Subject: Driverless test vehicle

We build automated production lines and are preparing to develop guided vehicles of our own. First, our controls engineers need a small driverless floor vehicle on which to try drive control, safety fields and radio links. It has no transport job and carries only 5 kg of test gear inside. We need one.

It will run in a dry workshop at 5 to 35 °C, on smooth floors with slopes up to 5%. It should reach 1 m/s forward and turn on the spot within a 2 m circle. Any movement its safety scanner can't watch must stay at or below 0.3 m/s. Please keep it within 1,250 x 750 x 400 mm and 65 kg, with two hours' driving per charge. Stopped or switched off, it must hold itself on the slope. One person must still be able to free it and push it, even when the battery is too low for the controls.

The system is 24 V, to EN 1175. It must take our standard equipment:
- a safety laser scanner, 140 x 140 x 168 mm, with at least 180 degrees of free view, its scan plane under 200 mm high and adjustable for level by 2 degrees each way
- an operator panel for a 123 x 99 mm cut-out
- a control station with emergency stop, 80 x 186 x 55 mm
- a 28.8 V, 5 A charger with a three-pole XLR plug

People will be rough with it. Allow for a 400 N blow on the stop button, a 500 N bump on the scanner's nose and 100 N from a hand leaning on top. The engineers also want to see the control modules without opening anything.

Our workshop does plate work and machining. For a single vehicle there will be no moulds or dies, and two fitters must be able to change any part of it with hand tools.

---

## What the floor and the people ask

I take 55 kg for the vehicle plus 5 kg of gear, so 60 kg or 589 N. The pull it needs is:

- slope: 589 x 0.05 = 29 N
- starting at 0.5 m/s²: 30 N
- rolling and gearbox drag: about 30 N, an estimate to be tested

That is 89 N in all, or 3.6 N m at each of two 160 mm wheels. The harder cases are the knocks: 400 N on the stop button and 500 N on the scanner.

## Three wheels, and where things sit

| Choice | Taken | Also weighed | Why it loses |
|---|---|---|---|
| Running gear | driven pair in front, one castor behind | driven pair amidships, castor at each end | the tail's swing falls from 863 to about 520 mm, but four ground contacts need springs; 863 already fits the 2 m circle |
| Drives | right-angle gearboxes, motors lengthwise | motors in line with the wheels | between the brackets there are 466 mm; two motors of 180 with their plugs leave 106, and the batteries need 302 |
| Body | plates screwed into each other's edges | welded frame | every change means cutting and straightening |
| Cover | clear polycarbonate | aluminium sheet | it hides the modules |

The two batteries lie on the axle's line, between the gearboxes. I estimate that two thirds of the weight then rests on the driven wheels, about 196 N each. I size for 220 N.

## Drive, from motor to tyre

1 m/s on a 160 mm wheel is 119 rpm, so a 3,000 rpm motor needs 25:1.

| At each wheel | Needed | Available |
|---|---|---|
| Continuous torque | 3.6 N m | 0.4 x 25 x 0.85 = 8.5 N m |
| Peak torque | – | 20 N m; the gearbox is rated 24 |
| Radial load at the shaft's middle | 305 N | 900 N |
| Brake | 15 N on the slope | 0.5 x 25 / 0.08 = 156 N |

The radial load is 220 N acting 33 mm beyond the shaft's middle, converted to the force at the middle that would load the outer bearing equally. At the shaft's shoulder the lever is 48 mm, which bends the 14 mm shaft with 39 MPa.

The wheel's bore is 25 mm, so a turned adapter joins it to the shaft. One M5 x 65 screw draws washer, hub and adapter against the shaft's shoulder. It has only 7 mm of thread engaged, because the shaft's thread starts 4 mm in.

## Body and castor

The floor is 8 mm plate and the walls are 6 mm. M4 threads in the plate edges replace corner angles. In the walls they leave just 1 mm of metal on each side, so these screws must not be overtightened. The holes opposite are 4.8 mm, to take up scatter between plates.

The 80 mm castor hangs from a 10 mm plate on two blocks. Its wheel sweeps a radius of 69 mm through a U-shaped opening of radius 80. The opening runs out at the tail because the sweep passes the floor's end by 11 mm. A flat bar ties the walls there. The tail is otherwise open, which lets dust in. You must still tell me whether your workshop has metal dust; if so, the gap needs a cover.

## A scanner that can be levelled

The scanner stands ahead of the front wall. Its view ends at the wall's corners, 255 mm out and 92 mm behind the mirror's axis: 180 + 2 x 19.8, about 220 degrees. A cradle rolls on a dowel, and the scanner pitches in the cradle's hollow seats. Slots stop both movements at 3 degrees.

For the bump, I take only a 90 mm high strip of the front wall, spanning 490 mm and loaded through the 192 mm mounting plate. Across the mounting screws' holes it sees 46.6 N m / 461 mm³ = 101 MPa, against a yield of about 190.

The scanner can't see flanks or tail. The wheel speeds may therefore differ by 0.19 m/s at most, which swings the tail's corners at 0.19 / 0.572 x 0.863 = 0.29 m/s. A full spin takes 19 s. Reversing is held to 0.3 m/s.

## Pieces and how they are made

With one vehicle to build, every made piece is cut or bent from stock without tooling of its own.

| Pieces | Material | Process and what it asks |
|---|---|---|
| Floor, walls, rear bar, castor plate, box spacer | aluminium 5052-H32 | laser-cut outlines; threads and countersinks cut afterwards |
| Button bracket, battery tray | 5052-H32 | laser-cut and folded, one inner radius each |
| Battery straps | 5052-H32 | bent flat bar |
| Castor blocks | 6061-T6 | sawn flat bar, two faces milled |
| Gearbox brackets | 6061-T6 | milled; seat, bore and sole in one set-up |
| Scanner plate, cradle | 6061-T6, black anodised | milled |
| Hub adapters, end washers | stainless steel 303 | turned; the adapter is also broached and milled |
| Lid | PC, 5 mm | routed from sheet |
| Labels, battery pads | PET film, foam | cut |

Wheels, gearboxes, servo motors, castor, batteries, switches and all electronics are bought.

## Power, leads and freeing the brakes

Two 12 V, 15 Ah batteries in series give 360 Wh. Driving takes about 45 W, holding the brakes open 2 x 0.4 A x 24 V = 19 W and the controls 60 W, so two hours use about 250 Wh. Each battery has a 40 A fuse on its plus post, and neither pole touches the frame.

Modules clip to two rails between screwed end clamps, and slotted ducts carry the wiring. The scanner's two leads pass the front wall through 14 mm holes with grommets. Their ends are bare, and the network plug is wired on afterwards. The panel's leads run forward along the left side, with slack for lifting the lid.

A sprung button in the rear bar opens both brakes while it is held. Its feed branches off ahead of the 24 V converter, so it still has the battery's voltage after the converter has cut out at 21 V. Isolator and stop button both interrupt it.

A completely dead battery can't open the brakes. For that case a portable 24 V battery is kept with the vehicle, on a fused lead with a plug wired like the charger's. The lid comes off and the link fuse between the two batteries is pulled, as they would otherwise draw the portable one's current. It then feeds the vehicle through the charge socket: 0.8 A for the brakes and 60 / 24 = 2.5 A for the controls, 3.3 A in all, against the socket's 7.5 A fuse. Isolator and stop button still interrupt the release, and the plug's inhibit pin keeps the vehicle from starting.

## Building and opening it

1. Dowels, rails and drive units go on the bare floor, then the castor's bridge.
2. Modules, ducts and batteries follow from above.
3. The walls close round them, with their equipment already fitted; then the rear bar, wheels and scanner.
4. Battery posts are wired and covered one at a time.
5. The lid goes on last. Seven screws free it for service.

## Check against the brief

| Target | Verdict |
|---|---|
| 1,250 x 750 x 400 mm | met: 1,093 x 644 x 346 over scanner, antennas, wheel washers and stop button |
| 65 kg | 55 kg estimated; to be weighed |
| 5 kg of gear | met: it stands on the floor plate beside the right wall, under a webbing strap cut to fit it. Four M4 screws, 80 x 100 mm apart, hold the strap; a stop on the brakes pushes the gear forward with 5 / 60 x (312 + 30) = 28.5 N, and loose it would have only friction against that |
| 1 m/s | just met on new tyres: 120 rpm gives 1.005 m/s, but 1 mm off their diameter leaves 0.999; the motors' maker must say whether they may exceed 3,000 rpm to make up for wear, or else worn tyres must be replaced |
| 2 m turning circle | met: 1.73 m |
| 0.3 m/s unwatched | 0.29 m/s in turns and 0.3 m/s in reverse, by setting; to be proved at commissioning |
| Two hours per charge | to be tested |
| Holding on 5% | met: 312 N of brake against 29 N, for which the driven tyres need a friction of only 29 / 392 = 0.07 |
| Freeing and pushing | about 30 N on the level and 30 + 29 = 59 N up the slope, to be tested, as is the lowest voltage that still opens the 24 V brakes; with a completely dead battery, a portable one on the charge socket opens them, which is to be tested too |
| 180 degree view, plane under 200 mm, 2 degrees of levelling | met: about 220 degrees, window between 135 and 181 mm, 3 degrees |
| Panel, control station, charger | met: the lid's cut-out is 123 x 99 mm, its notch leaves 3 mm round the 80 x 186 mm station, and the three-pole XLR socket bears 16 A against 5 |
| 400 N on the stop button | met for its bracket: a blow on the button's inner rim, 52 mm from the wall, gives 400 x 52 / 141 mm³ = 148 MPa at the fold if half its length bears, against a yield of about 190; the box itself is to be tested |
| 500 N on the nose | met for the wall; the scanner itself is to be tested |
| 100 N on top | sinks an estimated 11 mm in the middle and 28 mm at the free rear edge; to be tested. The tallest module is 63 mm below, but the isolator's shield, near the right wall, only 13: the sag there must be worked out, and the lid's rear edge stiffened if the two could touch |
| Modules in view | met: the panel lies over the batteries and ends 25 mm ahead of the drives, and both labels are on the side walls. Farther back, the panel would cover most of the controller and safety modules from straight above, and a label behind it the switch |
| 5 to 35 °C | met for the lid, which over 30 K takes 0.6 mm of the 1.5 mm play in its slots, provided that the sheet is thinned under the screw heads wherever it exceeds their 5 mm shoulders; cooling of the electronics is to be tested |
| EN 1175 | to be tested, starting with insulation of both poles; the safety functions' performance levels are to be calculated |
| Hand tools, no moulds or dies | met: pieces are screwed, clipped or pushed on, a punch drives out the dowels, and only labels and pads are glued; cutting and folding take standard tools |

The gearbox's shaft and flange sizes must be checked against its data sheet before the brackets and adapters are cut. The drives' maker must say whether the release current reaches the brakes while the drives' logic is dead. If it doesn't, the release button must be wired to the brake coils directly.

design.py (build123d, millimetres) builds the pieces and their assembly, and ends with product, the parts list, where each made piece names the folder of its shop programs. Its other words: bodies: what moves as one, the first standing still; joins: how the copies of a body hold; joints: a tree, each at 0 in the pose drawn; couples: gears, screws, belts and cables; rolls: how it runs on the floor; cables: drawn only; order: each copy with the way it comes from, and how far; show: about six seconds of the product at work; along: threaded on before the wire is fixed; in_place: wound, tied or threaded where it sits; carries: the load of its use; yearly: how many are made in a year; spec: the ratings, loads, sizes and flows of such a product; drives: what moves each axis; tools: tool points with their payload; unit: two parts of one bought reducer or screw. Part 1 of 3:

FILE: design.py
"""Differential-drive test vehicle of screwed aluminium plate: two geared servo wheels, a castor and a safety scanner.

x runs toward the vehicle's left, y from the front face to the tail, z up from the floor.
The plates lie flat and keep the vehicle's stations as their coordinates.
"""

import math

from build123d import *


# ---------------------------------------------------------------- body
WALL = 6
WALL_H = 220
SKIRT = 22  # lower edge of the walls above the ground
BODY_W = 510
FLOOR_W = 490
SIDE_L = 884
FLOOR_T = 8
SCREW_EDGE = 10  # screw lines from the walls' upper and lower edges
TOP = SKIRT + WALL_H
REAR = WALL + SIDE_L
INSIDE = FLOOR_W / 2
SIDE_X = INSIDE + WALL / 2
SEAM_Z = SKIRT + SCREW_EDGE
BELLY = SEAM_Z - FLOOR_T / 2
DECK = BELLY + FLOOR_T
CORNER_Z = (SEAM_Z, SKIRT + WALL_H / 2, TOP - SCREW_EDGE)
FRONT_SCREW_X = (-232, -110, 110, 232)
SIDE_SCREW_Y = range(161, 867, 141)
EDGE_TAP = 12
WALL_HOLE = 4.8  # ISO 273 coarse, for the scatter of the cut plates
LEAD_HOLE_D, LEAD_HOLE_X, LEAD_HOLE_Z = 14, 121, (52, 83)
LEAD_SINK_D = 16  # the holes' outer edge is countersunk
LEAD_D = 6  # each lead's grommet goes in from behind and lines its hole
BAR_Z, BAR_H = 100, 50
BAR_SCREW_Z = (BAR_Z + SCREW_EDGE, BAR_Z + BAR_H - SCREW_EDGE)
BAR_TIE_X = (-60, 60)  # screws into the castor plate

# ---------------------------------------------------------------- lid
LID_T, LID_L, LID_R = 5, 912, 2
LID_TOP = TOP + LID_T
LID_SCREW_X = (-186, 0, 186)
LID_SCREW_Y = (343, 817)
LID_TAP = 10
LID_SHOULDER, LID_THREAD = 4, 7  # ISO 7379: the screws are drawn tight on the walls, and don't squeeze the lid
LID_HOLE, LID_SLOT = 5, 7  # the middle holes place the lid; in 30 K it grows 0.4 along the front notches and 0.6 along the rear slots
LID_GAP, LID_LEDGE = 3, 12  # round the button box, and the lid's lap on the box's bracket
NOTCH_R = 4
FILM, LABEL_R = 0.2, 22
LEFT_LABEL, RIGHT_LABEL = (402, 120), (346, 104)
LABEL_Y, LABEL_Z = 500, 137  # on the side walls, as the lid is the window to the modules
PANEL, PANEL_Y = (141, 116), 100  # over the batteries, clear of the modules
PANEL_CUT, PANEL_CUT_R = (123, 99), 3  # cut-out of a 4 inch panel
PANEL_DEPTH, BEZEL = 33, 6
PANEL_CLAMP_X, PANEL_CLAMP_DROP = 40, 14

# ---------------------------------------------------------------- drive wheels
WHEEL_D, WHEEL_W, RIM_D = 160, 50, 122
HUB_D, HUB_L = 68, 60
TRACK = 572
AXLE_Y, AXLE_Z = 88, WHEEL_D / 2
HUB_IN = (TRACK - HUB_L) / 2
END_D, END_T = 30, 6
HUB_BORE, HUB_KEYWAY = 25, 3.3  # H7, with a DIN 6885 keyway that stands out past the end washer
WHEEL_KEY, WHEEL_KEY_SEAT = (32, 8, 7), 4  # DIN 6885 A: length, width, height
COLLAR_D, SPIGOT_L = 34, HUB_L - 2  # the adapter ends short of the hub's face, so the washer clamps the hub
SLIP = 0.02  # off the shaft, in each H7 bore
SHAFT_HOLE_D = 66  # in the side wall

# ---------------------------------------------------------------- safely limited speeds in mm/s
BLIND_SPEED = 300  # for every move that the scanner can't see: reversing, and the swing of flanks and tail
TAIL_RADIUS = math.hypot(BODY_W / 2, LID_L - AXLE_Y)
WHEEL_DIFFERENCE = 10 * math.floor(BLIND_SPEED * TRACK / TAIL_RADIUS / 10)

# ---------------------------------------------------------------- geared motors
MOTOR_X = 190
PLANET_RATIO, BEVEL_RATIO = 5, 5
HEAD = 64  # cube round the bevel stage
PILOT_D, PILOT_L, GEAR_PCD = 40, 3, 52  # the stock output of size 60: this flange, and a 14 h7 shaft that ends 35 from it
SHAFT_D, SHAFT_L, SHAFT_REACH, JOURNAL_D = 14, 30, 35, 17
SHAFT_KEY, SHAFT_KEY_SEAT, SHAFT_KEYWAY = (25, 5, 5), 3, 2.3  # DIN 6885 A
SHAFT_THREAD, SHAFT_TAP = 5, 12.5  # DIN 332 DR centre thread; its depth counts from the shaft's end
CENTRE_MOUTH, CENTRE_BORE, CENTRE_DEPTH = 8.1, 5.3, 4  # the centring cone and plain bore ahead of that thread; the cone's flank is drawn straight
WHEEL_SCREW_L = 65
GEAR_L = 92  # axle to motor flange
FRAME, MOTOR_PILOT, MOTOR_PCD, MOTOR_SHAFT = 60, 50, 70, 14
MOTOR_FLANGE, MOTOR_L = 8, 150
POWER_PLUG = (0, 72, 66)  # where the lead leaves the motor's M23 plug
ENCODER_PLUG = (0, MOTOR_L + 30, 0)
BRACKET_T, BRACKET_W, BRACKET_R = 12, 110, 36
FOOT_T, FOOT_L, FOOT_FILLET = 10, 45, 2
FOOT_SCREW_Y, FOOT_SCREW_IN = 42, (10, 36)
DOWEL_D, DOWEL_L, DOWEL_Y, DOWEL_IN = 5, 16, 24, 23
DOWEL_PRESS, DOWEL_SLIP, DOWEL_MOUTH = 4.97, 5.02, 5.8
DOWEL_SLOT = 6  # the second dowel only clocks the bracket
LEAD_IN = 0.5
SEAT_X = INSIDE - BRACKET_T  # gearbox flange
SEAT = SEAT_X - MOTOR_X
SHAFT_END = SEAT + SHAFT_REACH
SHOULDER = SHAFT_END - SHAFT_L
COLLAR_L = HUB_IN - MOTOR_X - SHOULDER
ADAPTER_L = COLLAR_L + SPIGOT_L
WHEEL_KEY_AT = COLLAR_L + HUB_L / 2  # from the shaft's shoulder
SOLE = DECK - AXLE_Z

# ---------------------------------------------------------------- castor and bridge
CASTOR_Y = 832
CASTOR_D, CASTOR_W, TRAIL = 80, 28, 28
CASTOR_BASE, CASTOR_HOLES, CASTOR_T = (100, 85), (80, 60), 3  # standard castor plate
WELL_R = 80  # opening in the floor
BRIDGE_Z, BRIDGE_W, BRIDGE_L, BRIDGE_T = 108, 244, 124, 10
BRIDGE_TOP = BRIDGE_Z + BRIDGE_T
BLOCK_T, BLOCK_L, BLOCK_H = 24, 116, BRIDGE_Z - DECK
BLOCK_X, BLOCK_Y = (BRIDGE_W - BLOCK_T) / 2, REAR - BRIDGE_L / 2
BLOCK_PITCH, BLOCK_TAP = 68, 20
RADIO, RADIO_Y = (190, 96, 60), 838
RADIO_HOLES = (150, 66)
ANTENNA_PITCH, ANTENNA_Z, ANTENNA_OUT, ANTENNA_L = 76, 162, 36, 149
ANTENNA_SWIVEL = (-2, -11, 5)

# ---------------------------------------------------------------- scanner and mount
MOUNT_Z, MOUNT_H, MOUNT_W, MOUNT_T = 76, 90, 192, 10
MOUNT_BOW, MOUNT_R = 7, 8
MOUNT_HOLES = (90, 52)  # screws through the front wall
# The scan plane is levelled on the mount: the cradle rolls on a dowel in the plate, and the scanner's ears pitch in the cradle's two hollow seats.
LEVEL = 3  # degrees each way, in roll and in pitch
CRADLE_W, CRADLE_H, CRADLE_T = 180, 88, 6
CRADLE_SCREW = (81, 34)  # from the mount's middle
PIVOT_D, PIVOT_PRESS, PIVOT_SLIP, PIVOT_MOUTH = 8, 7.97, 8.02, 9
SCANNER_BOLT = (78, -14)
BOSS_X, BOSS_Y, BOSS_H, BOSS_SEAT = (71, CRADLE_W / 2), (-23, 4), 16, 13  # BOSS_SEAT: its height at the bolt
SADDLE_T = 2
SCANNER_W, SCANNER_BACK, SCANNER_NOSE, SCANNER_CHEEK = 140, 69, 71, (57, -46)
SCANNER_Y, SCANNER_Z = -(MOUNT_T + BOSS_SEAT + SCANNER_BACK), 35
SCANNER_SEAM, SCANNER_DECK, WINDOW_Z, CAP_Z, SCANNER_H = 41, 91, 100, 146, 168
CAP_TOP, CAP_SLOPE = 162, 7  # the cap falls toward the back
SCANNER_EAR = 7
SCANNER_PLUG_X, SCANNER_PLUG_Y, SCANNER_PLUG_Z = 52, (40, 58), 8
M12_NUT = 15  # coupling nut to IEC 61076-2-101
LAMP_PITCH, LAMP_Z = 10, 24

# ---------------------------------------------------------------- button box, isolator, charge socket, brake release
BOX, BOX_X, BOX_Y = (80, 186, 55), -213, 713
BOX_SEAM, BOX_WALL = 19, 3
BOX_SCREW_Y, BOX_BOSS = (-70, 70), 11
BOX_LEAD_Y, BOX_LEAD, BOX_LEAD_R = 48, 5, 3.5  # where the three leads leave, their size, and their circle in the gland
GLAND, GLAND_PITCH, GLAND_THREAD, GLAND_HOLE_D = 20, 1.5, 8, 30  # M20 x 1.5
COVER_SCREWS, COVER_SINK = (52, 170), 6
BUTTON_PITCH, FIRST_BUTTON = 33, -42
BUTTON_Y = [FIRST_BUTTON + k * BUTTON_PITCH for k in range(4)]
BUTTON_TRAVEL, STOP_TRAVEL = 3, 4
STOP_TOP, STOP_DOME = 44, 55  # the stop button's height, and the radius of its crown
NOTCH_X = BOX_X + BOX[0] / 2 + LID_GAP
SHELF_T, SHELF_R, SHELF_W, SHELF_L, SHELF_H = 3, 4, INSIDE + NOTCH_X + LID_LEDGE, 188, 34
SHELF_EAR, SHELF_EAR_H, SHELF_SCREW_DROP = 13, 26, 21
SHELF_SCREW_Y = (-99, -60, 60, 99)  # the inner two take a blow on the stop button
ISOLATOR, ISOLATOR_X, ISOLATOR_Z = (68, 52, 116), -188, 104
ISOLATOR_SCREW_X, ISOLATOR_SCREW_Z, KNOB_Z = (-20, 20), 125, 191
SOCKET, SOCKET_Y, SOCKET_Z = (20, 32, 40), 818, 132
SOCKET_HOLE_D, SOCKET_PITCH = 24, (19, 24)  # XLR, size D; it opens outward through the right wall
RELEASE_X, RELEASE_Z, RELEASE_L = -137, 129, 44  # in the rear bar
RELEASE_D, RELEASE_FLAT, RELEASE_PLAY = 16, 7, 0.2  # M16 x 1, with a flat against turning
GUARD_D, GUARD_H = 24, 10  # the release button lies sunk in this collar
RELEASE_CAP, RELEASE_CAP_Z = 18, (5, 9)

# ---------------------------------------------------------------- batteries
BATTERY = (151, 98, 95)
PAD, PAD_T, PAD_SQUEEZE = (26, 88), 8, 2.6  # foam takes up the scatter of the cases
BATTERY_GAP = PAD_T - PAD_SQUEEZE
BATTERY_PLAY = 4  # both drop freely into the tray; the straps' pads then grip them
TRAY_T, TRAY_R, TRAY_LIP, TRAY_D = 2, 2, 14, 146
TRAY_W = 2 * BATTERY[0] + BATTERY_PLAY  # between the lips
BATTERY_X = (BATTERY[0] + BATTERY_PLAY) / 2
POST_END, POST_Y, POST_W, POST_H, POST_TAP = 14, 30, 12, 4, 10
POST_X = BATTERY_X + BATTERY[0] / 2 - POST_END  # the blocks stand back to back, with their posts at the outer ends
POST_Z = DECK + TRAY_T + BATTERY[2] + POST_H
LUG_T, LUG_L, LUG_D = 1, 17, 8
BOOT_W, BOOT_H, BOOT_L, BOOT_PLAY, BOOT_GRIP = 16, 10, LUG_L + 2, 0.2, 0.3  # each boot reaches down to the case, and grips the screw's head
STRAP_W, STRAP_SCREW_Y = 30, 65
STRAP_GAP = BATTERY[1] + 2 * BATTERY_GAP
STRAP_H = BATTERY[2] + BATTERY_GAP


# ---------------------------------------------------------------- rails, ducts and modules
def row(start, *widths):
    """The middles of modules that stand side by side."""
    return [start + sum(widths[:k]) + width / 2 for k, width in enumerate(widths)]


RAIL_W, RAIL_H, RAIL_BASE = 35, 7.5, 27  # EN 60715 top-hat rail
RAIL_TOP = DECK + RAIL_H
POWER_RAIL_X, POWER_RAIL_Y, POWER_RAIL_L = -37, 285, 262
CONTROL_RAIL_X, CONTROL_RAIL_Y, CONTROL_RAIL_L = -15, 553, 406
RAIL_SCREW_END = 20
CLIP = 3.5  # a module's back lies this far under the rail's top
DUCT_WALL, DUCT_SLOT, DUCT_PITCH, DUCT_SCREW_END = 2, 6, 12.5, 25
WIDE_DUCT = (126, 252, 60, 175, 78.5)  # x, y, width, length, height under the cover
LEFT_DUCT = (80, 535, 25, 300, 78.5)
RIGHT_DUCT = (-100, 600, 25, 250, 58.5)  # 21 clear of the modules, to swing them off the rail
DUCTS = (WIDE_DUCT, LEFT_DUCT, RIGHT_DUCT)
DUCT_NOTCH = (24, 36)  # cut from the wide duct's corner by the gearbox
CHOPPER, CHOPPER_X, CHOPPER_Y, CHOPPER_PITCH = (104, 54, 79), 20, 193, 120
LASHING_AT, LASHING_PITCH = (-170, 560), (80, 100)  # screws for a strap over the test gear
DRIVE_W, DRIVE_PITCH, CONVERTER_W, CONTROLLER_W, MODULE_W, SWITCH_W = 50, 52, 70, 100, 15, 45
CONTACTOR_W, PRECHARGE_W, FUSE_W, CONTROL_FUSE_W = 45, 18, 36, 6.2
TERMINAL_PITCH, MINUS_WAYS, CONTROL_WAYS = 8, 3, 9
STOP_W, STOP_H, STOP_SCREW_L = 8, 16, 20  # each group of modules is packed between two screwed end clamps
POWER_ROW = row(-166, STOP_W, DRIVE_PITCH, DRIVE_PITCH, STOP_W, CONTACTOR_W, PRECHARGE_W, FUSE_W, CONTROL_FUSE_W, MINUS_WAYS * TERMINAL_PITCH, STOP_W)
SUPPLY_ROW = row(352, STOP_W, CONVERTER_W, STOP_W, CONTROL_WAYS * TERMINAL_PITCH, STOP_W)
LOGIC_ROW = row(525, STOP_W, CONTROLLER_W, *4 * [MODULE_W], STOP_W, SWITCH_W, STOP_W)
DRIVE_X = POWER_ROW[1:3]  # right wheel, left wheel
CONTACTOR_X, PRECHARGE_X, FUSE_X, CONTROL_FUSE_X, POWER_BLOCK_X = POWER_ROW[4:9]
CONVERTER_Y, CONTROL_BLOCK_Y = SUPPLY_ROW[1::2]
CONTROLLER_Y, MODULE_Y, SWITCH_Y = LOGIC_ROW[1], LOGIC_ROW[2:6], LOGIC_ROW[7]
STOP_X = [POWER_ROW[k] for k in (0, 3, 9)]
STOP_Y = SUPPLY_ROW[::2] + [LOGIC_ROW[k] for k in (0, 6, 8)]
SWITCH_PORTS = [(x, y) for x in (-11, 11) for y in (27, 9, -9, -27)]
RJ45, RJ45_IN, RJ45_OUT = (12, 10), 12, 22
LATCH, LATCH_AT = 0.6, 3
COIL, COIL_Y, COIL_Z, COIL_LAYER = (-238, 343, 125), 114, 84, 11  # spare motor lead on the right wall: middle, half sizes, turn to turn
TIE_ANGLES = (-8, 100)
SCANNER_LEAD = [Vector(86, SCANNER_Y + SCANNER_PLUG_Y[0], SCANNER_Z + SCANNER_PLUG_Z), Vector(LEAD_HOLE_X, -28, LEAD_HOLE_Z[1])]  # the green lead's slant

# ---------------------------------------------------------------- threads and screws
PITCH = {3: 0.5, 4: 0.7, 5: 0.8, 6: 1, 8: 1.25}
CORE = {3: 2.5, 4: 3.3, 5: 4.2, 6: 5, 8: 6.8}
CLEAR = {3: 3.4, 4: 4.5, 5: 5.5, 6: 6.6, 8: 9}
CAP_HEAD = {3: (5.5, 2.5), 4: (7, 3), 5: (8.5, 4), 6: (10, 5), 8: (13, 6)}  # across, key
WASHER = {4: (4.3, 9, 0.8), 5: (5.3, 10, 1), 6: (6.4, 12, 1.6), 8: (8.4, 16, 1.6)}
SUNK_HEAD, SUNK_BELOW = 2.24, 0.1  # ISO 10642 head in diameters; it lies this far under the face
RUN_OUT = 3  # pitches drilled past a blind thread

X, Y, Z = Vector(1, 0, 0), Vector(0, 1, 0), Vector(0, 0, 1)
UP = (Align.CENTER, Align.CENTER, Align.MIN)
DOWN = (Align.CENTER, Align.CENTER, Align.MAX)
CUT = Mode.SUBTRACT


def four(across, along, x=0, y=0):
    return [(x + i * across / 2, y + j * along / 2) for i in (-1, 1) for j in (-1, 1)]


def square_on(circle):
    return four(circle / math.sqrt(2), circle / math.sqrt(2))


def ends(middle, length, margin):
    return (middle - length / 2 + margin, middle + length / 2 - margin)


def sink_d(size):
    return SUNK_HEAD * size + 2 * SUNK_BELOW


# ---------------------------------------------------------------- hole patterns
FOOT_SCREWS = [(s * (SEAT_X - i), AXLE_Y + j * FOOT_SCREW_Y) for s in (1, -1) for i in FOOT_SCREW_IN for j in (-1, 1)]
DOWELS = [(s * (SEAT_X - DOWEL_IN), AXLE_Y + j * DOWEL_Y) for s in (1, -1) for j in (-1, 1)]
BLOCK_SCREWS = four(2 * BLOCK_X, BLOCK_PITCH, 0, BLOCK_Y)
CASTOR_SCREWS = four(*CASTOR_HOLES, 0, CASTOR_Y)
RADIO_SCREWS = four(*RADIO_HOLES, 0, RADIO_Y)
STRAP_SCREWS = four(2 * BATTERY_X, 2 * STRAP_SCREW_Y, 0, AXLE_Y)
RAIL_SCREWS = [(x, POWER_RAIL_Y) for x in ends(POWER_RAIL_X, POWER_RAIL_L, RAIL_SCREW_END)] + [(CONTROL_RAIL_X, y) for y in (*ends(CONTROL_RAIL_Y, CONTROL_RAIL_L, RAIL_SCREW_END), CONTROL_RAIL_Y)]
DUCT_SCREWS = [(x, at) for x, y, _, length, _ in DUCTS for at in ends(y, length, DUCT_SCREW_END)]
CHOPPER_SCREWS = [(x, CHOPPER_Y) for x in ends(CHOPPER_X, CHOPPER_PITCH, 0)]
LASHING_SCREWS = four(*LASHING_PITCH, *LASHING_AT)
FRONT_SCREWS = [(s * SIDE_X, z) for s in (-1, 1) for z in CORNER_Z] + [(x, SEAM_Z) for x in FRONT_SCREW_X]
MOUNT_SCREWS = four(*MOUNT_HOLES, 0, MOUNT_Z)
BRIDGE_MID = BRIDGE_Z + BRIDGE_T / 2
BAR_SCREWS = [(s * SIDE_X, z) for s in (-1, 1) for z in BAR_SCREW_Z] + [(x, BRIDGE_MID) for x in BAR_TIE_X]
ISOLATOR_SCREWS = [(ISOLATOR_X + x, ISOLATOR_SCREW_Z) for x in ISOLATOR_SCREW_X]
SHELF_SCREWS = [(BOX_Y + y, TOP - SHELF_SCREW_DROP) for y in SHELF_SCREW_Y]
SOCKET_SCREWS = four(*SOCKET_PITCH, SOCKET_Y, SOCKET_Z)[1:3]
LEAD_HOLES = [(LEAD_HOLE_X, z) for z in LEAD_HOLE_Z]
LID_FRONT_SCREWS = [(x, WALL / 2) for x in LID_SCREW_X]
LID_MIDDLE_SCREWS, LID_REAR_SCREWS = [[(s * SIDE_X, y) for s in (-1, 1)] for y in LID_SCREW_Y]
CRADLE_SCREWS = four(2 * CRADLE_SCREW[0], 2 * CRADLE_SCREW[1])
SCANNER_BOLTS = [(s * SCANNER_BOLT[0], SCANNER_BOLT[1]) for s in (-1, 1)]
PANEL_CLAMPS = four(2 * PANEL_CLAMP_X, PANEL_CUT[1] - 1)

# Blind threads in the plates' edges: mouth, outward way, size, depth.
FLOOR_EDGE_TAPS = [((x, WALL, FLOOR_T / 2), -Y, 4, EDGE_TAP) for x in FRONT_SCREW_X] + [((s * INSIDE, y, FLOOR_T / 2), s * X, 4, EDGE_TAP) for s in (-1, 1) for y in SIDE_SCREW_Y]
FRONT_EDGE_TAPS = [((x, TOP, WALL / 2), Y, 3, LID_TAP) for x in LID_SCREW_X]
SIDE_EDGE_TAPS = [((WALL, z, WALL / 2), -X, 4, EDGE_TAP) for z in CORNER_Z] + [((REAR, z, WALL / 2), X, 4, EDGE_TAP) for z in BAR_SCREW_Z] + [((y, TOP, WALL / 2), Y, 3, LID_TAP) for y in LID_SCREW_Y]
BRIDGE_EDGE_TAPS = [((x, REAR, BRIDGE_T / 2), Y, 4, EDGE_TAP) for x in BAR_TIE_X]


# ---------------------------------------------------------------- features
def facing(point, way):
    """A place whose z points along way."""
    return Location(Plane(point, z_dir=way))


def block(x, y, z, mode=Mode.ADD):
    """A box between two x, two y and two z."""
    with Locations((min(x), min(y), min(z))):
        Box(abs(x[1] - x[0]), abs(y[1] - y[0]), abs(z[1] - z[0]), align=Align.MIN, mode=mode)


def rod(d, start, way, length, mode=Mode.ADD):
    with Locations(facing(start, way)):
        Cylinder(d / 2, length, align=UP, mode=mode)


def turned(profile, axis=Axis.Z, mode=Mode.ADD):
    """Revolves (radius, place along the axis) corners."""
    across = Z if axis.direction.Z == 0 else X
    corners = [across * r + axis.direction * along for r, along in profile]
    revolve(Face(Wire.make_polygon(corners)), axis, mode=mode)


def sleeve(bore, d, span, axis, mode=Mode.ADD):
    turned([(bore / 2, span[0]), (d / 2, span[0]), (d / 2, span[1]), (bore / 2, span[1])], axis, mode)


def prism(corners, plane, width, mode=Mode.ADD):
    """An outline on the plane, extruded evenly to both sides."""
    extrude(Face(Wire.make_polygon([plane.from_local_coords(c) for c in corners])), width / 2, both=True, mode=mode)


def mirrored(half):
    return half + [(-u, v) for u, v in reversed(half)]


def holes(points, d):
    with Locations(*points):
        Hole(d / 2)


def blind_taps(taps):
    for mouth, way, size, depth in taps:
        with Locations(facing(mouth, way)):
            Hole(size / 2, depth)
            Hole(CORE[size] / 2, depth + RUN_OUT * PITCH[size])


def countersinks(mouths, way, size):
    with Locations(*[facing(mouth, way) for mouth in mouths]):
        CounterSinkHole(CLEAR[size] / 2, sink_d(size) / 2, counter_sink_angle=90)


# ================================================================ plates
def floor_outline():
    with BuildSketch() as outline:
        with Locations((0, WALL + SIDE_L / 2)):
            Rectangle(FLOOR_W, SIDE_L)
        with Locations((0, CASTOR_Y + WELL_R)):
            SlotCenterToCenter(2 * WELL_R, 2 * WELL_R, rotation=90, mode=CUT)
    return outline.sketch


def make_floor_plate():
    with BuildPart() as plate:
        extrude(floor_outline(), FLOOR_T)
        countersinks([(*p, 0) for p in FOOT_SCREWS], -Z, 6)
        countersinks([(*p, 0) for p in BLOCK_SCREWS], -Z, 8)
        with Locations(*[(*p, FLOOR_T) for p in DOWELS]):
            CounterSinkHole(DOWEL_PRESS / 2, DOWEL_MOUTH / 2, counter_sink_angle=90)
        holes(RAIL_SCREWS + DUCT_SCREWS + CHOPPER_SCREWS + LASHING_SCREWS, 4)
        holes(STRAP_SCREWS, 5)
        blind_taps(FLOOR_EDGE_TAPS)
    return plate.part


def front_outline():
    with BuildSketch() as outline:
        with Locations((0, SKIRT + WALL_H / 2)):
            Rectangle(BODY_W, WALL_H)
    return outline.sketch


def make_front_wall():
    with BuildPart() as wall:
        extrude(front_outline(), WALL)
        holes(FRONT_SCREWS, WALL_HOLE)
        holes(MOUNT_SCREWS, CLEAR[6])
        with Locations(*[(*p, WALL) for p in LEAD_HOLES]):
            CounterSinkHole(LEAD_HOLE_D / 2, LEAD_SINK_D / 2, counter_sink_angle=90)
        blind_taps(FRONT_EDGE_TAPS)
    return wall.part


def side_outline():
    with BuildSketch() as outline:
        with Locations((WALL + SIDE_L / 2, SKIRT + WALL_H / 2)):
            Rectangle(SIDE_L, WALL_H)
        with Locations((AXLE_Y, AXLE_Z)):
            Circle(SHAFT_HOLE_D / 2, mode=CUT)
    return outline.sketch


def make_left_wall():
    with BuildPart() as wall:
        extrude(side_outline(), WALL)
        holes([(y, SEAM_Z) for y in SIDE_SCREW_Y], WALL_HOLE)
        blind_taps(SIDE_EDGE_TAPS)
    return wall.part


def socket_opening():
    with BuildSketch() as opening:
        with Locations((SOCKET_Y, SOCKET_Z)):
            Circle(SOCKET_HOLE_D / 2)
    return opening.sketch


def make_right_wall():
    with BuildPart() as wall:
        add(make_left_wall())
        extrude(socket_opening(), WALL, mode=CUT)
        holes(SHELF_SCREWS, 4)
        holes(SOCKET_SCREWS, 3)
    return wall.part


def release_section(play=0):
    with BuildSketch() as section:
        Circle(RELEASE_D / 2 + play)
        with Locations((0, RELEASE_FLAT + play + RELEASE_D / 2)):
            Rectangle(RELEASE_D, RELEASE_D, mode=CUT)
    return section.sketch


def bar_outline():
    opening = release_section(RELEASE_PLAY)
    with BuildSketch() as outline:
        with Locations((0, BAR_Z + BAR_H / 2)):
            Rectangle(BODY_W, BAR_H)
        with Locations((RELEASE_X, RELEASE_Z)):
            add(opening, mode=CUT)
    return outline.sketch


def make_rear_bar():
    with BuildPart() as bar:
        extrude(bar_outline(), WALL)
        holes(BAR_SCREWS + ISOLATOR_SCREWS, WALL_HOLE)
    return bar.part


def bridge_outline():
    with BuildSketch() as outline:
        with Locations((0, BLOCK_Y)):
            Rectangle(BRIDGE_W, BRIDGE_L)
    return outline.sketch


def make_castor_plate():
    with BuildPart() as plate:
        extrude(bridge_outline(), BRIDGE_T)
        holes(BLOCK_SCREWS, CLEAR[8])
        holes(CASTOR_SCREWS, 8)
        holes(RADIO_SCREWS, CLEAR[4])
        blind_taps(BRIDGE_EDGE_TAPS)
    return plate.part


def make_castor_block():
    with BuildPart() as spacer:
        Box(BLOCK_L, BLOCK_T, BLOCK_H, align=UP)
        blind_taps([((x, 0, z), way, 8, BLOCK_TAP) for x in ends(0, BLOCK_PITCH, 0) for z, way in ((0, -Z), (BLOCK_H, Z))])
    return spacer.part


def lid_outline():
    with BuildSketch() as outline:
        with Locations((0, LID_L / 2)):
            RectangleRounded(BODY_W, LID_L, LID_R)
        with Locations((NOTCH_X - BOX[0], BOX_Y)):
            RectangleRounded(2 * BOX[0], BOX[1] + 2 * LID_GAP, NOTCH_R, mode=CUT)
        with Locations((0, PANEL_Y)):
            RectangleRounded(*PANEL_CUT, PANEL_CUT_R, mode=CUT)
        with Locations(*[(x, 0) for x in LID_SCREW_X]):
            SlotOverall(WALL + LID_SLOT, LID_HOLE, rotation=90, mode=CUT)
        with Locations(*LID_REAR_SCREWS):
            SlotOverall(LID_SLOT, LID_HOLE, rotation=90, mode=CUT)
    return outline.sketch


def make_lid():
    """It lies on three walls and on the button bracket. A hand's 100 N sinks its middle 11, a 10 N key press the panel 1."""
    with BuildPart() as lid:
        extrude(lid_outline(), LID_T)
        holes(LID_MIDDLE_SCREWS, LID_HOLE)
    return lid.part


def make_box_spacer():
    """It lies in the lid's notch, and lifts the button box level with the lid."""
    with BuildPart() as spacer:
        with BuildSketch():
            RectangleRounded(*BOX[:2], LID_R)
        extrude(amount=LID_T)
        holes([(0, y) for y in BOX_SCREW_Y], CLEAR[4])
        holes([(0, BOX_LEAD_Y)], GLAND_HOLE_D)
    return spacer.part


def label(size):
    with BuildPart() as film:
        with BuildSketch():
            RectangleRounded(*size, LABEL_R)
        extrude(amount=FILM)
    return film.part


def make_left_label():
    return label(LEFT_LABEL)


def make_right_label():
    return label(RIGHT_LABEL)


# ================================================================ folded pieces
def make_button_bracket():
    """Origin: on the wall's inner face, level with its top. The shelf carries the button box and the edge of the lid's notch."""
    with BuildPart() as bracket:
        with BuildSketch(Plane.XZ) as section:
            Polygon((0, 0), (0, -SHELF_H), (SHELF_T, -SHELF_H), (SHELF_T, -SHELF_T), (SHELF_W, -SHELF_T), (SHELF_W, 0), align=None)
            fillet(section.vertices().sort_by_distance((0, 0))[0], SHELF_R + SHELF_T)
            fillet(section.vertices().sort_by_distance((SHELF_T, -SHELF_T))[0], SHELF_R)
        extrude(amount=SHELF_L / 2, both=True)
        block((0, SHELF_T), ends(0, SHELF_L, -SHELF_EAR), (-SHELF_H, SHELF_EAR_H - SHELF_H))
        holes([facing((0, y - BOX_Y, z - TOP), X) for y, z in SHELF_SCREWS], CLEAR[4])
        holes([(BOX_X + INSIDE, y) for y in BOX_SCREW_Y], CLEAR[4])
        holes([(BOX_X + INSIDE, BOX_LEAD_Y)], GLAND_HOLE_D)
    return bracket.part


def make_battery_tray():
    inner, outer = TRAY_W / 2, TRAY_W / 2 + TRAY_T
    with BuildPart() as tray:
        with BuildSketch(Plane.XZ) as section:
            Polygon(*mirrored([(outer, 0), (outer, TRAY_LIP), (inner, TRAY_LIP), (inner, TRAY_T)]), align=None)
            fillet(section.vertices().group_by(Axis.Y)[1], TRAY_R)
            fillet(section.vertices().group_by(Axis.Y)[0], TRAY_R + TRAY_T)
        extrude(amount=TRAY_D / 2, both=True)
        holes(four(2 * BATTERY_X, 2 * STRAP_SCREW_Y), CLEAR[5])
    return tray.part


def make_battery_strap():
    inner, outer = STRAP_GAP / 2, STRAP_GAP / 2 + TRAY_T
    tight, wide = [(inner, STRAP_H), (outer, TRAY_T)], [(inner, 0), (outer, STRAP_H + TRAY_T)]
    with BuildPart() as strap:
        with BuildSketch(Plane.XZ) as section:
            Polygon(*mirrored([tight[0], wide[0], (TRAY_D / 2, 0), (TRAY_D / 2, TRAY_T), tight[1], wide[1]]), align=None)
            for corners, radius in ((tight, TRAY_R), (wide, TRAY_R + TRAY_T)):
                fillet([section.vertices().sort_by_distance(c)[0] for c in mirrored(corners)], radius)
        extrude(amount=STRAP_W / 2, both=True)
        holes([(-STRAP_SCREW_Y, 0), (STRAP_SCREW_Y, 0)], CLEAR[5])
    return strap.part


def make_battery_pad():
    with BuildPart() as pad:
        with BuildSketch():
            RectangleRounded(*PAD, 2)
        extrude(amount=PAD_T)
    return pad.part


# ================================================================ milled and turned pieces
def bracket_outline():
    """The upright: a round head, with tangent flanks down to the foot."""
    corner = Vector(BRACKET_W / 2, SOLE + FOOT_T + FOOT_FILLET)
    turn = math.atan2(corner.Y, corner.X) + math.acos(BRACKET_R / corner.length)
    tangent = (BRACKET_R * math.cos(turn), BRACKET_R * math.sin(turn))
    with BuildSketch() as outline:
        Polygon(*mirrored([(corner.X, SOLE), (corner.X, corner.Y), tangent]), align=None)
        Circle(BRACKET_R)
    return outline.sketch


def dowel_slot():
    with BuildSketch() as slot_:
        with Locations((DOWEL_Y, -DOWEL_IN)):
            SlotOverall(DOWEL_SLOT, DOWEL_SLIP)
    return slot_.sketch


def make_gearbox_bracket():
    """Origin: on the axle, in the face that the gearbox bears on; z points to the wheel."""
    with BuildPart() as bracket:
        extrude(bracket_outline(), BRACKET_T)
        block(ends(0, BRACKET_W, 0), (SOLE, SOLE + FOOT_T), (-FOOT_L, 0))
        block(ends(0, BRACKET_W, 0), (SOLE + FOOT_T, SOLE + FOOT_T + FOOT_FILLET), (-FOOT_FILLET, 0))
        rod(2 * FOOT_FILLET, (-BRACKET_W / 2, SOLE + FOOT_T + FOOT_FILLET, -FOOT_FILLET), X, BRACKET_W, CUT)
        with Locations(facing((0, 0, 0), -Z)):
            CounterSinkHole(PILOT_D / 2, PILOT_D / 2 + LEAD_IN, counter_sink_angle=90)
        holes(square_on(GEAR_PCD), CLEAR[5])
        with Locations(*[facing((s * FOOT_SCREW_Y, SOLE, -i), -Y) for s in (-1, 1) for i in FOOT_SCREW_IN]):
            Hole(6 / 2, FOOT_T)
        with Locations(facing((-DOWEL_Y, SOLE, -DOWEL_IN), -Y)):
            CounterSinkHole(DOWEL_SLIP / 2, DOWEL_MOUTH / 2, FOOT_T, counter_sink_angle=90)
        extrude(Plane.XZ.offset(-SOLE) * dowel_slot(), -FOOT_T, mode=CUT)
        chamfer(bracket.edges(Select.LAST).group_by(Axis.Y)[0], (DOWEL_MOUTH - DOWEL_SLIP) / 2)
    return bracket.part


def wheel_key_seat():
    with BuildSketch() as seat:
        SlotOverall(*WHEEL_KEY[:2])
    return seat.sketch


def make_hub_adapter():
    """It takes the gearbox's 14 shaft in an H7 bore, and carries the wheel's 25 H7 hub. Origin: on the shaft's shoulder; z points to the wheel."""
    with BuildPart() as adapter:
        Cylinder(COLLAR_D / 2, COLLAR_L, align=UP)
        Cylinder((HUB_BORE - SLIP) / 2, ADAPTER_L, align=UP)
        Hole(SHAFT_D / 2)
        rims = adapter.edges().filter_by(GeomType.CIRCLE)
        chamfer(rims.group_by(Axis.Z)[0] + rims.group_by(Axis.Z)[-1] + rims.group_by(Axis.Z)[1].sort_by(SortBy.RADIUS)[-1:], LEAD_IN)
        block((0, SHAFT_D / 2 + SHAFT_KEYWAY), ends(0, SHAFT_KEY[1], 0), (0, ADAPTER_L), CUT)
        extrude(Plane((WHEEL_KEY_SEAT - HUB_BORE / 2, 0, WHEEL_KEY_AT), x_dir=Z, z_dir=-X) * wheel_key_seat(), WHEEL_KEY_SEAT, mode=CUT)
    return adapter.part


def make_end_washer():
    with BuildPart() as washer:
        Cylinder(END_D / 2, END_T, align=UP)
        chamfer(washer.edges().sort_by(Axis.Z)[-1], 2 * LEAD_IN)
        countersinks([(0, 0, END_T)], Z, SHAFT_THREAD)
    return washer.part


def barrel_outline(width, height):
    """Straight above and below, bowed at both ends."""
    x, y = width / 2 - MOUNT_BOW, height / 2
    with BuildSketch() as outline:
        with BuildLine():
            for s in (1, -1):
                Line((-s * x, s * y), (s * x, s * y))
                ThreePointArc((s * x, s * y), (s * width / 2, 0), (s * x, -s * y))
        make_face()
        fillet(outline.vertices(), MOUNT_R)
    return outline.sketch


def make_scanner_plate():
    with BuildPart() as plate:
        extrude(barrel_outline(MOUNT_W, MOUNT_H), MOUNT_T)
        holes(four(*MOUNT_HOLES), 6)
        holes(CRADLE_SCREWS, 5)
        with Locations((0, 0, MOUNT_T)):
            CounterSinkHole(PIVOT_PRESS / 2, PIVOT_MOUTH / 2, counter_sink_angle=90)
    return plate.part


def cradle_outline():
    """The four screws run in arcs about the dowel, whose ends stop the roll."""
    radius = math.hypot(*CRADLE_SCREW)
    swing = LEVEL - math.degrees((CLEAR[5] - 5) / 2 / radius)
    with BuildSketch() as outline:
        RectangleRounded(CRADLE_W, CRADLE_H, MOUNT_R)
        for x, y in CRADLE_SCREWS:
            with BuildLine(mode=Mode.PRIVATE):
                arc = CenterArc((0, 0), radius, math.degrees(math.atan2(y, x)) - swing, 2 * swing)
            SlotArc(arc, CLEAR[5], mode=CUT)
    return outline.sketch


def make_scanner_cradle():
    """The seats are hollowed about the pitch axis, which crosses the mirror's axis."""
    with BuildPart() as cradle:
        extrude(cradle_outline(), CRADLE_T)
        for s in (-1, 1):
            block([s * x for x in BOSS_X], BOSS_Y, (0, BOSS_H))
        rod(2 * SCANNER_BACK, (-CRADLE_W / 2, SCANNER_BOLT[1], BOSS_SEAT + SCANNER_BACK), X, CRADLE_W, CUT)
        holes(SCANNER_BOLTS, 6)
        with Locations(facing((0, 0, 0), -Z)):
            CounterSinkHole(PIVOT_SLIP / 2, PIVOT_MOUTH / 2, counter_sink_angle=90)
    return cradle.part


# ================================================================ drive wheel, bought
def make_wheel_centre():
    """Bore 25 H7 with a DIN 6885 keyway; the axle runs along x."""
    rim, hub = WHEEL_W / 2, HUB_L / 2
    half = [(HUB_BORE / 2, hub - LEAD_IN), (HUB_BORE / 2 + LEAD_IN, hub), (HUB_D / 2 - 1, hub), (HUB_D / 2, hub - 1), (HUB_D / 2 + 1, 8), (HUB_D / 2 + 5, 4),
            (RIM_D / 2 - 12, 4), (RIM_D / 2 - 8, 8), (RIM_D / 2 - 7.5, 16), (RIM_D / 2 - 6, 17), (RIM_D / 2 - 5, rim), (RIM_D / 2, rim)]
    with BuildPart() as centre:
        turned(half + [(r, -x) for r, x in reversed(half)], Axis.X)
        block((-hub, hub), ends(0, WHEEL_KEY[1], 0), (0, HUB_BORE / 2 + HUB_KEYWAY), CUT)
    return centre.part


def make_wheel_tread():
    shoulder, crown = WHEEL_W / 2 - 1, 1.5
    with BuildPart() as tread:
        with BuildSketch(Plane.XZ) as section:
            with BuildLine():
                Polyline((-shoulder, WHEEL_D / 2 - crown), (-WHEEL_W / 2, RIM_D / 2), (WHEEL_W / 2, RIM_D / 2), (shoulder, WHEEL_D / 2 - crown))
                ThreePointArc((shoulder, WHEEL_D / 2 - crown), (0, WHEEL_D / 2), (-shoulder, WHEEL_D / 2 - crown))
            make_face()
            fillet(section.vertices().group_by(Axis.Y)[-1], 6)
        revolve(axis=Axis.X)
    return tread.part


def parallel_key(length, width, height):
    with BuildPart() as key:
        with BuildSketch():
            SlotOverall(length, width)
        extrude(amount=height)
    return key.part


def make_key():
    return parallel_key(*WHEEL_KEY)


# ================================================================ right-angle gearbox, bought
# Origin: where the two axes cross; x points to the wheel, y to the motor. The gears are blanks without teeth, and the planets one with their carrier
# A laden wheel's 220 N, 33 beyond the middle of the shaft, loads the outer bearing as 305 N would there, and bends the shaft with 39 MPa.
SHAFT_KEY_PLACE = Location((SHAFT_END - SHAFT_L / 2, 0, SHAFT_KEY_SEAT - SHAFT_D / 2), (180, 0, 0))
OUTPUT_BEARING, OUTPUT_BEARING_X = (JOURNAL_D, 40, 12), (-28, 28)
CARRIER_BEARING, CARRIER_BEARING_Y = (12, 28, 8), 32
RING_D, PLANET_Y, SUN_D = 48, (48, 60), 10
SEAL = (JOURNAL_D, 30, 5)
HUB_SCREW = Vector(3, GEAR_L - 13, -10.5)  # in the sun shaft


def make_gearbox_housing():
    with BuildPart() as housing:
        Box(HEAD, HEAD, HEAD)
        chamfer(housing.edges().filter_by(Axis.X), 4)
        rod(HEAD - 2, (0, 0, 0), X, SEAT)
        rod(PILOT_D - 0.02, (SEAT, 0, 0), X, PILOT_L)
        rod(FRAME, (0, 0, 0), Y, GEAR_L)
        block(ends(0, FRAME, 0), (GEAR_L - 16, GEAR_L), ends(0, FRAME, 0))
        inner, outer = OUTPUT_BEARING_X
        width, seat = OUTPUT_BEARING[2], OUTPUT_BEARING[1] / 2
        turned([(0, inner - 1), (seat - 3, inner - 1), (seat - 3, inner), (seat, inner), (seat, inner + width + 1), (28, inner + width + 1), (28, 24), (seat, 24), (seat, outer + width),
                (SEAL[1] / 2, outer + width), (SEAL[1] / 2, SEAT + PILOT_L), (0, SEAT + PILOT_L)], Axis.X, CUT)
        seat, start = CARRIER_BEARING[1] / 2, CARRIER_BEARING_Y
        turned([(0, 0), (seat - 2, 0), (seat - 2, start), (seat, start), (seat, start + CARRIER_BEARING[2]), (RING_D / 2, start + CARRIER_BEARING[2]), (RING_D / 2, PLANET_Y[1] + 2),
                (17, PLANET_Y[1] + 2), (17, GEAR_L - 4), (MOTOR_PILOT / 2, GEAR_L - 4), (MOTOR_PILOT / 2, GEAR_L), (0, GEAR_L)], Axis.Y, CUT)
        for u, v in square_on(GEAR_PCD):
            rod(5, (SEAT, u, v), -X, 10, CUT)
        for u, v in square_on(MOTOR_PCD):
            rod(4, (u, GEAR_L, v), -Y, 11, CUT)
        for s in (-1, 1):  # on either side of the vehicle, the key reaches the clamping hub from above
            rod(7, (-s * HUB_SCREW.Z, HUB_SCREW.Y, 0), s * Z, FRAME, CUT)
    return housing.part


def make_output_shaft():
    inner, outer = OUTPUT_BEARING_X
    web = inner + OUTPUT_BEARING[2]
    journal, shaft, land = JOURNAL_D / 2, (SHAFT_D - SLIP) / 2, JOURNAL_D / 2 + 2.5
    with BuildPart() as output:
        turned([(0, inner), (journal, inner), (journal, web), (land, web), (land, web + 3), (26, web + 3), (26, -6), (17, -4.5), (17, -8), (land, -8), (land, outer), (journal, outer),
                (journal, SHOULDER), (shaft, SHOULDER), (shaft, SHAFT_END - LEAD_IN), (shaft - LEAD_IN, SHAFT_END), (0, SHAFT_END)], Axis.X)
        with BuildSketch(Plane(SHAFT_KEY_PLACE)):
            SlotOverall(*SHAFT_KEY[:2])
        extrude(amount=SHAFT_KEY_SEAT, mode=CUT)
        rod(SHAFT_THREAD, (SHAFT_END, 0, 0), -X, SHAFT_TAP, CUT)
        with Locations(facing((SHAFT_END, 0, 0), X)):
            CounterSinkHole(CENTRE_BORE / 2, CENTRE_MOUTH / 2, CENTRE_DEPTH, counter_sink_angle=60)
    return output.part


def make_shaft_key():
    return parallel_key(*SHAFT_KEY)


def make_planet_carrier():
    """With the three planets and the bevel pinion."""
    journal, cheek = CARRIER_BEARING[0] / 2, CARRIER_BEARING_Y + CARRIER_BEARING[2]
    planet = (RING_D - SUN_D) / 2
    with BuildPart() as carrier:
        turned([(0, 17), (4, 17), (5.5, 26), (5.5, CARRIER_BEARING_Y - 2), (7.5, CARRIER_BEARING_Y - 2), (7.5, CARRIER_BEARING_Y), (journal, CARRIER_BEARING_Y), (journal, cheek),
                (7.5, cheek), (7.5, cheek + 2), (22, cheek + 2), (22, PLANET_Y[0]), (0, PLANET_Y[0])], Axis.Y)
        with Locations(facing((0, PLANET_Y[0], 0), Y)), PolarLocations((SUN_D + planet) / 2, 3):
            Cylinder(planet / 2 - 0.3, PLANET_Y[1] - PLANET_Y[0], align=UP)
    return carrier.part


def make_sun_shaft():
    """The sun gear, with a keyed and slit clamping hub for the motor's shaft."""
    with BuildPart() as sun:
        turned([(0, PLANET_Y[0] + 0.5), (SUN_D / 2, PLANET_Y[0] + 0.5), (SUN_D / 2, PLANET_Y[1] + 1), (14.5, PLANET_Y[1] + 1), (14.5, GEAR_L - 6),
                (MOTOR_SHAFT / 2, GEAR_L - 6), (MOTOR_SHAFT / 2, GEAR_L - 28), (0, GEAR_L - 28)], Axis.Y)
        block((-2.5, 2.5), (GEAR_L - 28, GEAR_L), (0, MOTOR_SHAFT / 2 + 2.3), CUT)
        block((-0.75, 0.75), (GEAR_L - 24, GEAR_L), (-15, 0), CUT)
        rod(6, HUB_SCREW, X, 12, CUT)
        rod(CLEAR[3], HUB_SCREW, -X, HUB_SCREW.X, CUT)
        rod(3, HUB_SCREW, -X, 16, CUT)
    return sun.part


def bearing(bore, d, width):
    with BuildPart() as rings:
        sleeve(bore, d, (0, width), Axis.Z)
        land = (d - bore) / 4
        for span in ((0, 0.4), (width - 0.4, width)):
            sleeve(bore + land, d - land, span, Axis.Z, CUT)
    return rings.part


def make_output_bearing():
    return bearing(*OUTPUT_BEARING)


def make_carrier_bearing():
    return bearing(*CARRIER_BEARING)


def make_shaft_seal():
    bore, d, width = SEAL
    with BuildPart() as seal:
        turned([(bore / 2, 0.5), (bore / 2 + 1, 0), (bore / 2 + 1.8, width - 1.5), (d / 2 - 1.5, width - 1.5), (d / 2 - 1.5, 0), (d / 2, 0), (d / 2, width), (bore / 2 + 0.8, width), (bore / 2, 1.5)])
    return seal.part


# ================================================================ servo motor, bought
# Origin: in the flange's face; y points to the encoder.
FRONT_BEARING, FRONT_BEARING_Y = (15, 35, 11), 1
REAR_BEARING, REAR_BEARING_Y = (10, 26, 8), 84
CASE_BORE, STATOR_Y, BRAKE_Y, ENCODER_Y = 54, (22, 74), (94, 122), (128, 144)


def make_motor_housing():
    """With an angled M23 power plug on top and an M12 encoder plug behind."""
    front, rear = FRONT_BEARING_Y + FRONT_BEARING[2], REAR_BEARING_Y + REAR_BEARING[2]
    with BuildPart() as housing:
        block(ends(0, FRAME, 0), (0, MOTOR_FLANGE), ends(0, FRAME, 0))
        rod(MOTOR_PILOT - 0.02, (0, 0, 0), -Y, 3)
        turned([(0, 0), (FRAME / 2 - 0.5, 0), (FRAME / 2 - 0.5, MOTOR_L - 2), (FRAME / 2 - 2.5, MOTOR_L), (10, MOTOR_L), (10, MOTOR_L + 4), (7.5, MOTOR_L + 4), (7.5, MOTOR_L + 22),
                (5, ENCODER_PLUG[1]), (0, ENCODER_PLUG[1])], Axis.Y)
        _, y, z = POWER_PLUG
        block((-14, 14), (y + 40, y + 68), (20, FRAME / 2 + 4))
        rod(23, (0, y + 54, FRAME / 2), Z, z - FRAME / 2 + 6)
        for d, start, length in ((16, 0, 8), (22, 8, 22), (26, 30, 12), (21, 42, 24)):
            rod(d, (0, y + start, z), Y, length)
        turned([(0, -3), (8, -3), (8, FRONT_BEARING_Y), (FRONT_BEARING[1] / 2, FRONT_BEARING_Y), (FRONT_BEARING[1] / 2, front), (CASE_BORE / 2, front), (CASE_BORE / 2, REAR_BEARING_Y),
                (REAR_BEARING[1] / 2, REAR_BEARING_Y), (REAR_BEARING[1] / 2, rear), (10, rear), (10, BRAKE_Y[0]), (CASE_BORE / 2, BRAKE_Y[0]), (CASE_BORE / 2, ENCODER_Y[1]), (0, ENCODER_Y[1])], Axis.Y, CUT)
        for u, v in square_on(MOTOR_PCD):
            rod(CLEAR[4], (u, 0, v), Y, MOTOR_FLANGE, CUT)
    return housing.part


def make_motor_stator():
    start, end = STATOR_Y
    with BuildPart() as stator:
        sleeve(30, CASE_BORE, STATOR_Y, Axis.Y)
        sleeve(33, 49, (start - 7, end + 7), Axis.Y)
    return stator.part

def make_motor_rotor():
    """Keyed shaft, magnets, brake disc and code disc."""
    shaft, front = MOTOR_SHAFT / 2, FRONT_BEARING_Y + FRONT_BEARING[2]
    with BuildPart() as rotor:
        turned([(0, -27), (shaft - 0.5, -27), (shaft, -26.5), (shaft, -2), (FRONT_BEARING[0] / 2, -2), (FRONT_BEARING[0] / 2, front), (9.5, front), (9.5, STATOR_Y[0]), (14.5, STATOR_Y[0]),
                (14.5, STATOR_Y[1]), (6.5, STATOR_Y[1]), (6.5, REAR_BEARING_Y), (REAR_BEARING[0] / 2, REAR_BEARING_Y), (REAR_BEARING[0] / 2, ENCODER_Y[0] + 10), (0, ENCODER_Y[0] + 10)], Axis.Y)
        rod(42, (0, BRAKE_Y[0] + 4, 0), Y, 3)
        rod(30, (0, ENCODER_Y[0] + 6, 0), Y, 1)
        block((-2.5, 2.5), (-25, -7), (0, MOTOR_SHAFT / 2 + 2))
    return rotor.part


def make_motor_brake():
    with BuildPart() as brake:
        sleeve(12, CASE_BORE, BRAKE_Y, Axis.Y)
        sleeve(12, 44, (BRAKE_Y[0] + 3.8, BRAKE_Y[0] + 7.2), Axis.Y, CUT)
    return brake.part


def make_motor_encoder():
    with BuildPart() as encoder:
        sleeve(11, 40, ENCODER_Y, Axis.Y)
        sleeve(11, 32, (ENCODER_Y[0] + 5.5, ENCODER_Y[0] + 7.5), Axis.Y, CUT)
    return encoder.part


def make_front_bearing():
    return bearing(*FRONT_BEARING)


def make_rear_bearing():
    return bearing(*REAR_BEARING)


# ================================================================ castor, bought
# Origin: on the swivel, in the plate's top.
CASTOR_DROP = CASTOR_D / 2 - BRIDGE_Z


def make_castor_base():
    with BuildPart() as base:
        with BuildSketch():
            RectangleRounded(*CASTOR_BASE, 9)
        extrude(amount=-CASTOR_T)
        turned([(0, -CASTOR_T), (30, -CASTOR_T), (28, -10), (6, -10), (6, -18), (20, -18), (18, -22), (0, -22)])
        holes(four(*CASTOR_HOLES), CLEAR[8])
    return base.part


def make_castor_fork():
    inner, leg = CASTOR_W / 2 + 4, 3
    with BuildPart() as fork:
        sleeve(12.1, 64, (-17.95, -10.05), Axis.Z)
        for s in (-1, 1):
            side = Plane.YZ.offset(s * (inner + leg / 2 + 3))
            prism([(-21, -17), (21, -17), (TRAIL + 11, CASTOR_DROP + 4), (TRAIL + 8, CASTOR_DROP - 10), (TRAIL - 8, CASTOR_DROP - 10), (-21, -28)], side, leg)
            rod(16, (s * inner, TRAIL, CASTOR_DROP), s * X, 11)
        rod(10, (-inner, TRAIL, CASTOR_DROP), X, 2 * inner)
    return fork.part


def make_castor_wheel():
    hub, rim = CASTOR_W / 2 + 3.9, CASTOR_W / 2
    half = [(5.03, hub), (14, hub), (14, 5), (26, 5), (26, rim), (CASTOR_D / 2 - 4, rim), (CASTOR_D / 2, rim - 4)]
    with BuildPart() as wheel:
        turned(half + [(r, -x) for r, x in reversed(half)], Axis.X)
    return wheel.part


# ================================================================ safety scanner, bought
# Origin: on the mirror's axis, in the underside.
def scanner_plan(grow=0):
    x, y = SCANNER_CHEEK
    half = SCANNER_W / 2
    with BuildSketch() as plan:
        with BuildLine():
            Polyline((x, y), (half, 15), (half, SCANNER_BACK), (-half, SCANNER_BACK), (-half, 15), (-x, y))
            ThreePointArc((-x, y), (0, -SCANNER_NOSE), (x, y))
        make_face()
        fillet(plan.vertices().group_by(Axis.Y)[1], 150)
        fillet(plan.vertices().group_by(Axis.Y)[0], 10)
        if grow:
            offset(amount=grow)
    return plan.sketch


def on_scanner_nose(width, outer, inner=0):
    """A strip that follows the nose, between two distances from it."""
    with BuildSketch() as strip:
        add(scanner_plan(outer))
        add(scanner_plan(inner), mode=CUT)
        with Locations((0, -SCANNER_NOSE)):
            Rectangle(width, SCANNER_NOSE, mode=Mode.INTERSECT)
    return strip.sketch


# The head's side: it dips over the base, and leaves room for the two bolts.
HEAD_SEAM = [(-75, SCANNER_SEAM), (-45, SCANNER_SEAM), (-33, 30), (31, 30), (18, 44), (18, 68), (SCANNER_BACK, 66)]
HEAD_TOP = [(SCANNER_BACK, SCANNER_DECK - 6), (36, SCANNER_DECK), (-75, SCANNER_DECK)]
DISPLAY_W, DISPLAY_Z, DISPLAY_LAMP = 60, 62, (-22, -65, 82)
LAMPS = [(k * LAMP_PITCH, 6 - SCANNER_NOSE, LAMP_Z) for k in range(-2, 3)]
PITCH_AXIS = Vector(0, 0, MOUNT_Z + SCANNER_BOLT[1] - SCANNER_Z)
EAR_D, EAR_R = 22, SCANNER_BACK - SCANNER_EAR


def scanner_ears():
    """Both faces are curved about the pitch axis; the ends of the slots stop the pitch."""
    slot_l = 6 + 2 * SCANNER_BACK * math.tan(math.radians(LEVEL))
    with BuildPart() as ears:
        with BuildSketch(Plane.XZ):
            with Locations((0, PITCH_AXIS.Z)):
                SlotCenterToCenter(2 * SCANNER_BOLT[0], EAR_D)
                Rectangle(120, EAR_D, mode=CUT)
                with GridLocations(2 * SCANNER_BOLT[0], 0, 2, 1):
                    SlotOverall(slot_l, CLEAR[6], rotation=90, mode=CUT)
        extrude(amount=-SCANNER_W)
        rod(2 * SCANNER_BACK, PITCH_AXIS - X * SCANNER_W, X, 2 * SCANNER_W, Mode.INTERSECT)
        rod(2 * EAR_R, PITCH_AXIS - X * SCANNER_W, X, 2 * SCANNER_W, CUT)
    return ears.part


def make_saddle_washer():
    """Origin: under the bolt's head; it lies in the ear's hollow face."""
    bore, d, _ = WASHER[6]
    with BuildPart() as saddle:
        sleeve(bore, d, (-2 * SADDLE_T, 0), Axis.Z)
        rod(2 * EAR_R, (-d, 0, EAR_R - SADDLE_T), X, 2 * d, Mode.INTERSECT)
    return saddle.part


def make_scanner_base():
    """The connection unit on its mounting adapter, with two M12 plugs under its left rear corner."""
    ears = scanner_ears()
    with BuildPart() as base:
        extrude(scanner_plan(), SCANNER_DECK)
        chamfer(base.faces().sort_by(Axis.Z)[0].edges(), 3)
        prism(HEAD_SEAM + [(SCANNER_BACK, SCANNER_H), (-75, SCANNER_H)], Plane.YZ, 2 * SCANNER_W, CUT)
        for s in (-1, 1):
            block((s * 62, s * SCANNER_W), (31, SCANNER_BACK), (30, SCANNER_DECK), CUT)
            rod(9, (s * 60, 52, 57), s * X, 6)
            rod(5, (s * SCANNER_W / 2, -6, 24), -s * X, 9, CUT)
        block((20, SCANNER_W), (31, SCANNER_BACK), (0, 17), CUT)
        add(ears)
        for y in SCANNER_PLUG_Y:
            rod(M12_NUT, (20, y, SCANNER_PLUG_Z), X, 12)
            rod(M12_NUT - 2, (20, y, SCANNER_PLUG_Z), X, SCANNER_PLUG_X - 20)
        extrude(on_scanner_nose(DISPLAY_W + 2, 1, -1.5), 36, mode=CUT)
        extrude(Pos(0, 0, LAMP_Z) * on_scanner_nose(DISPLAY_W - 4, 1, -2.2), 7, both=True, mode=CUT)  # the lamps' window
        for lamp in LAMPS:
            rod(5, lamp, -Y, 10, CUT)
    return base.part


def make_scanner_body():
    with BuildPart() as body:
        extrude(scanner_plan(), SCANNER_DECK)
        prism(HEAD_SEAM + HEAD_TOP, Plane.YZ, 2 * SCANNER_W, Mode.INTERSECT)
        for s in (-1, 1):  # finger scoops
            prism([(s * 72, 6), (s * 63, 19), (s * 72, 19)], Plane.XY.offset(55), 22, CUT)
        rod(5, DISPLAY_LAMP, -Y, 10, CUT)
        rod(40, (0, 0, SCANNER_DECK), -Z, 16, CUT)
        rod(32, (0, 0, SCANNER_DECK), -Z, 40, CUT)
    return body.part


def make_scanner_fascia():
    with BuildPart() as fascia:
        extrude(Pos(0, 0, SCANNER_SEAM) * on_scanner_nose(108, 0.6), SCANNER_DECK - SCANNER_SEAM)
        block(ends(0, DISPLAY_W, -1.5), (-2 * SCANNER_NOSE, 0), (DISPLAY_Z - 1.5, SCANNER_DECK), CUT)
    return fascia.part


def make_scanner_display():
    with BuildPart() as display:
        extrude(Pos(0, 0, DISPLAY_Z) * on_scanner_nose(DISPLAY_W, 1.4), SCANNER_DECK - DISPLAY_Z)
        extrude(Pos(0, 0, DISPLAY_Z + 2) * on_scanner_nose(DISPLAY_W - 10, 2, 0.6), 11, mode=CUT)
        extrude(Pos(0, 0, DISPLAY_Z + 15) * on_scanner_nose(1, 2, 0.9), 11, mode=CUT)
        rod(5, DISPLAY_LAMP, -Y, 10, CUT)
    return display.part
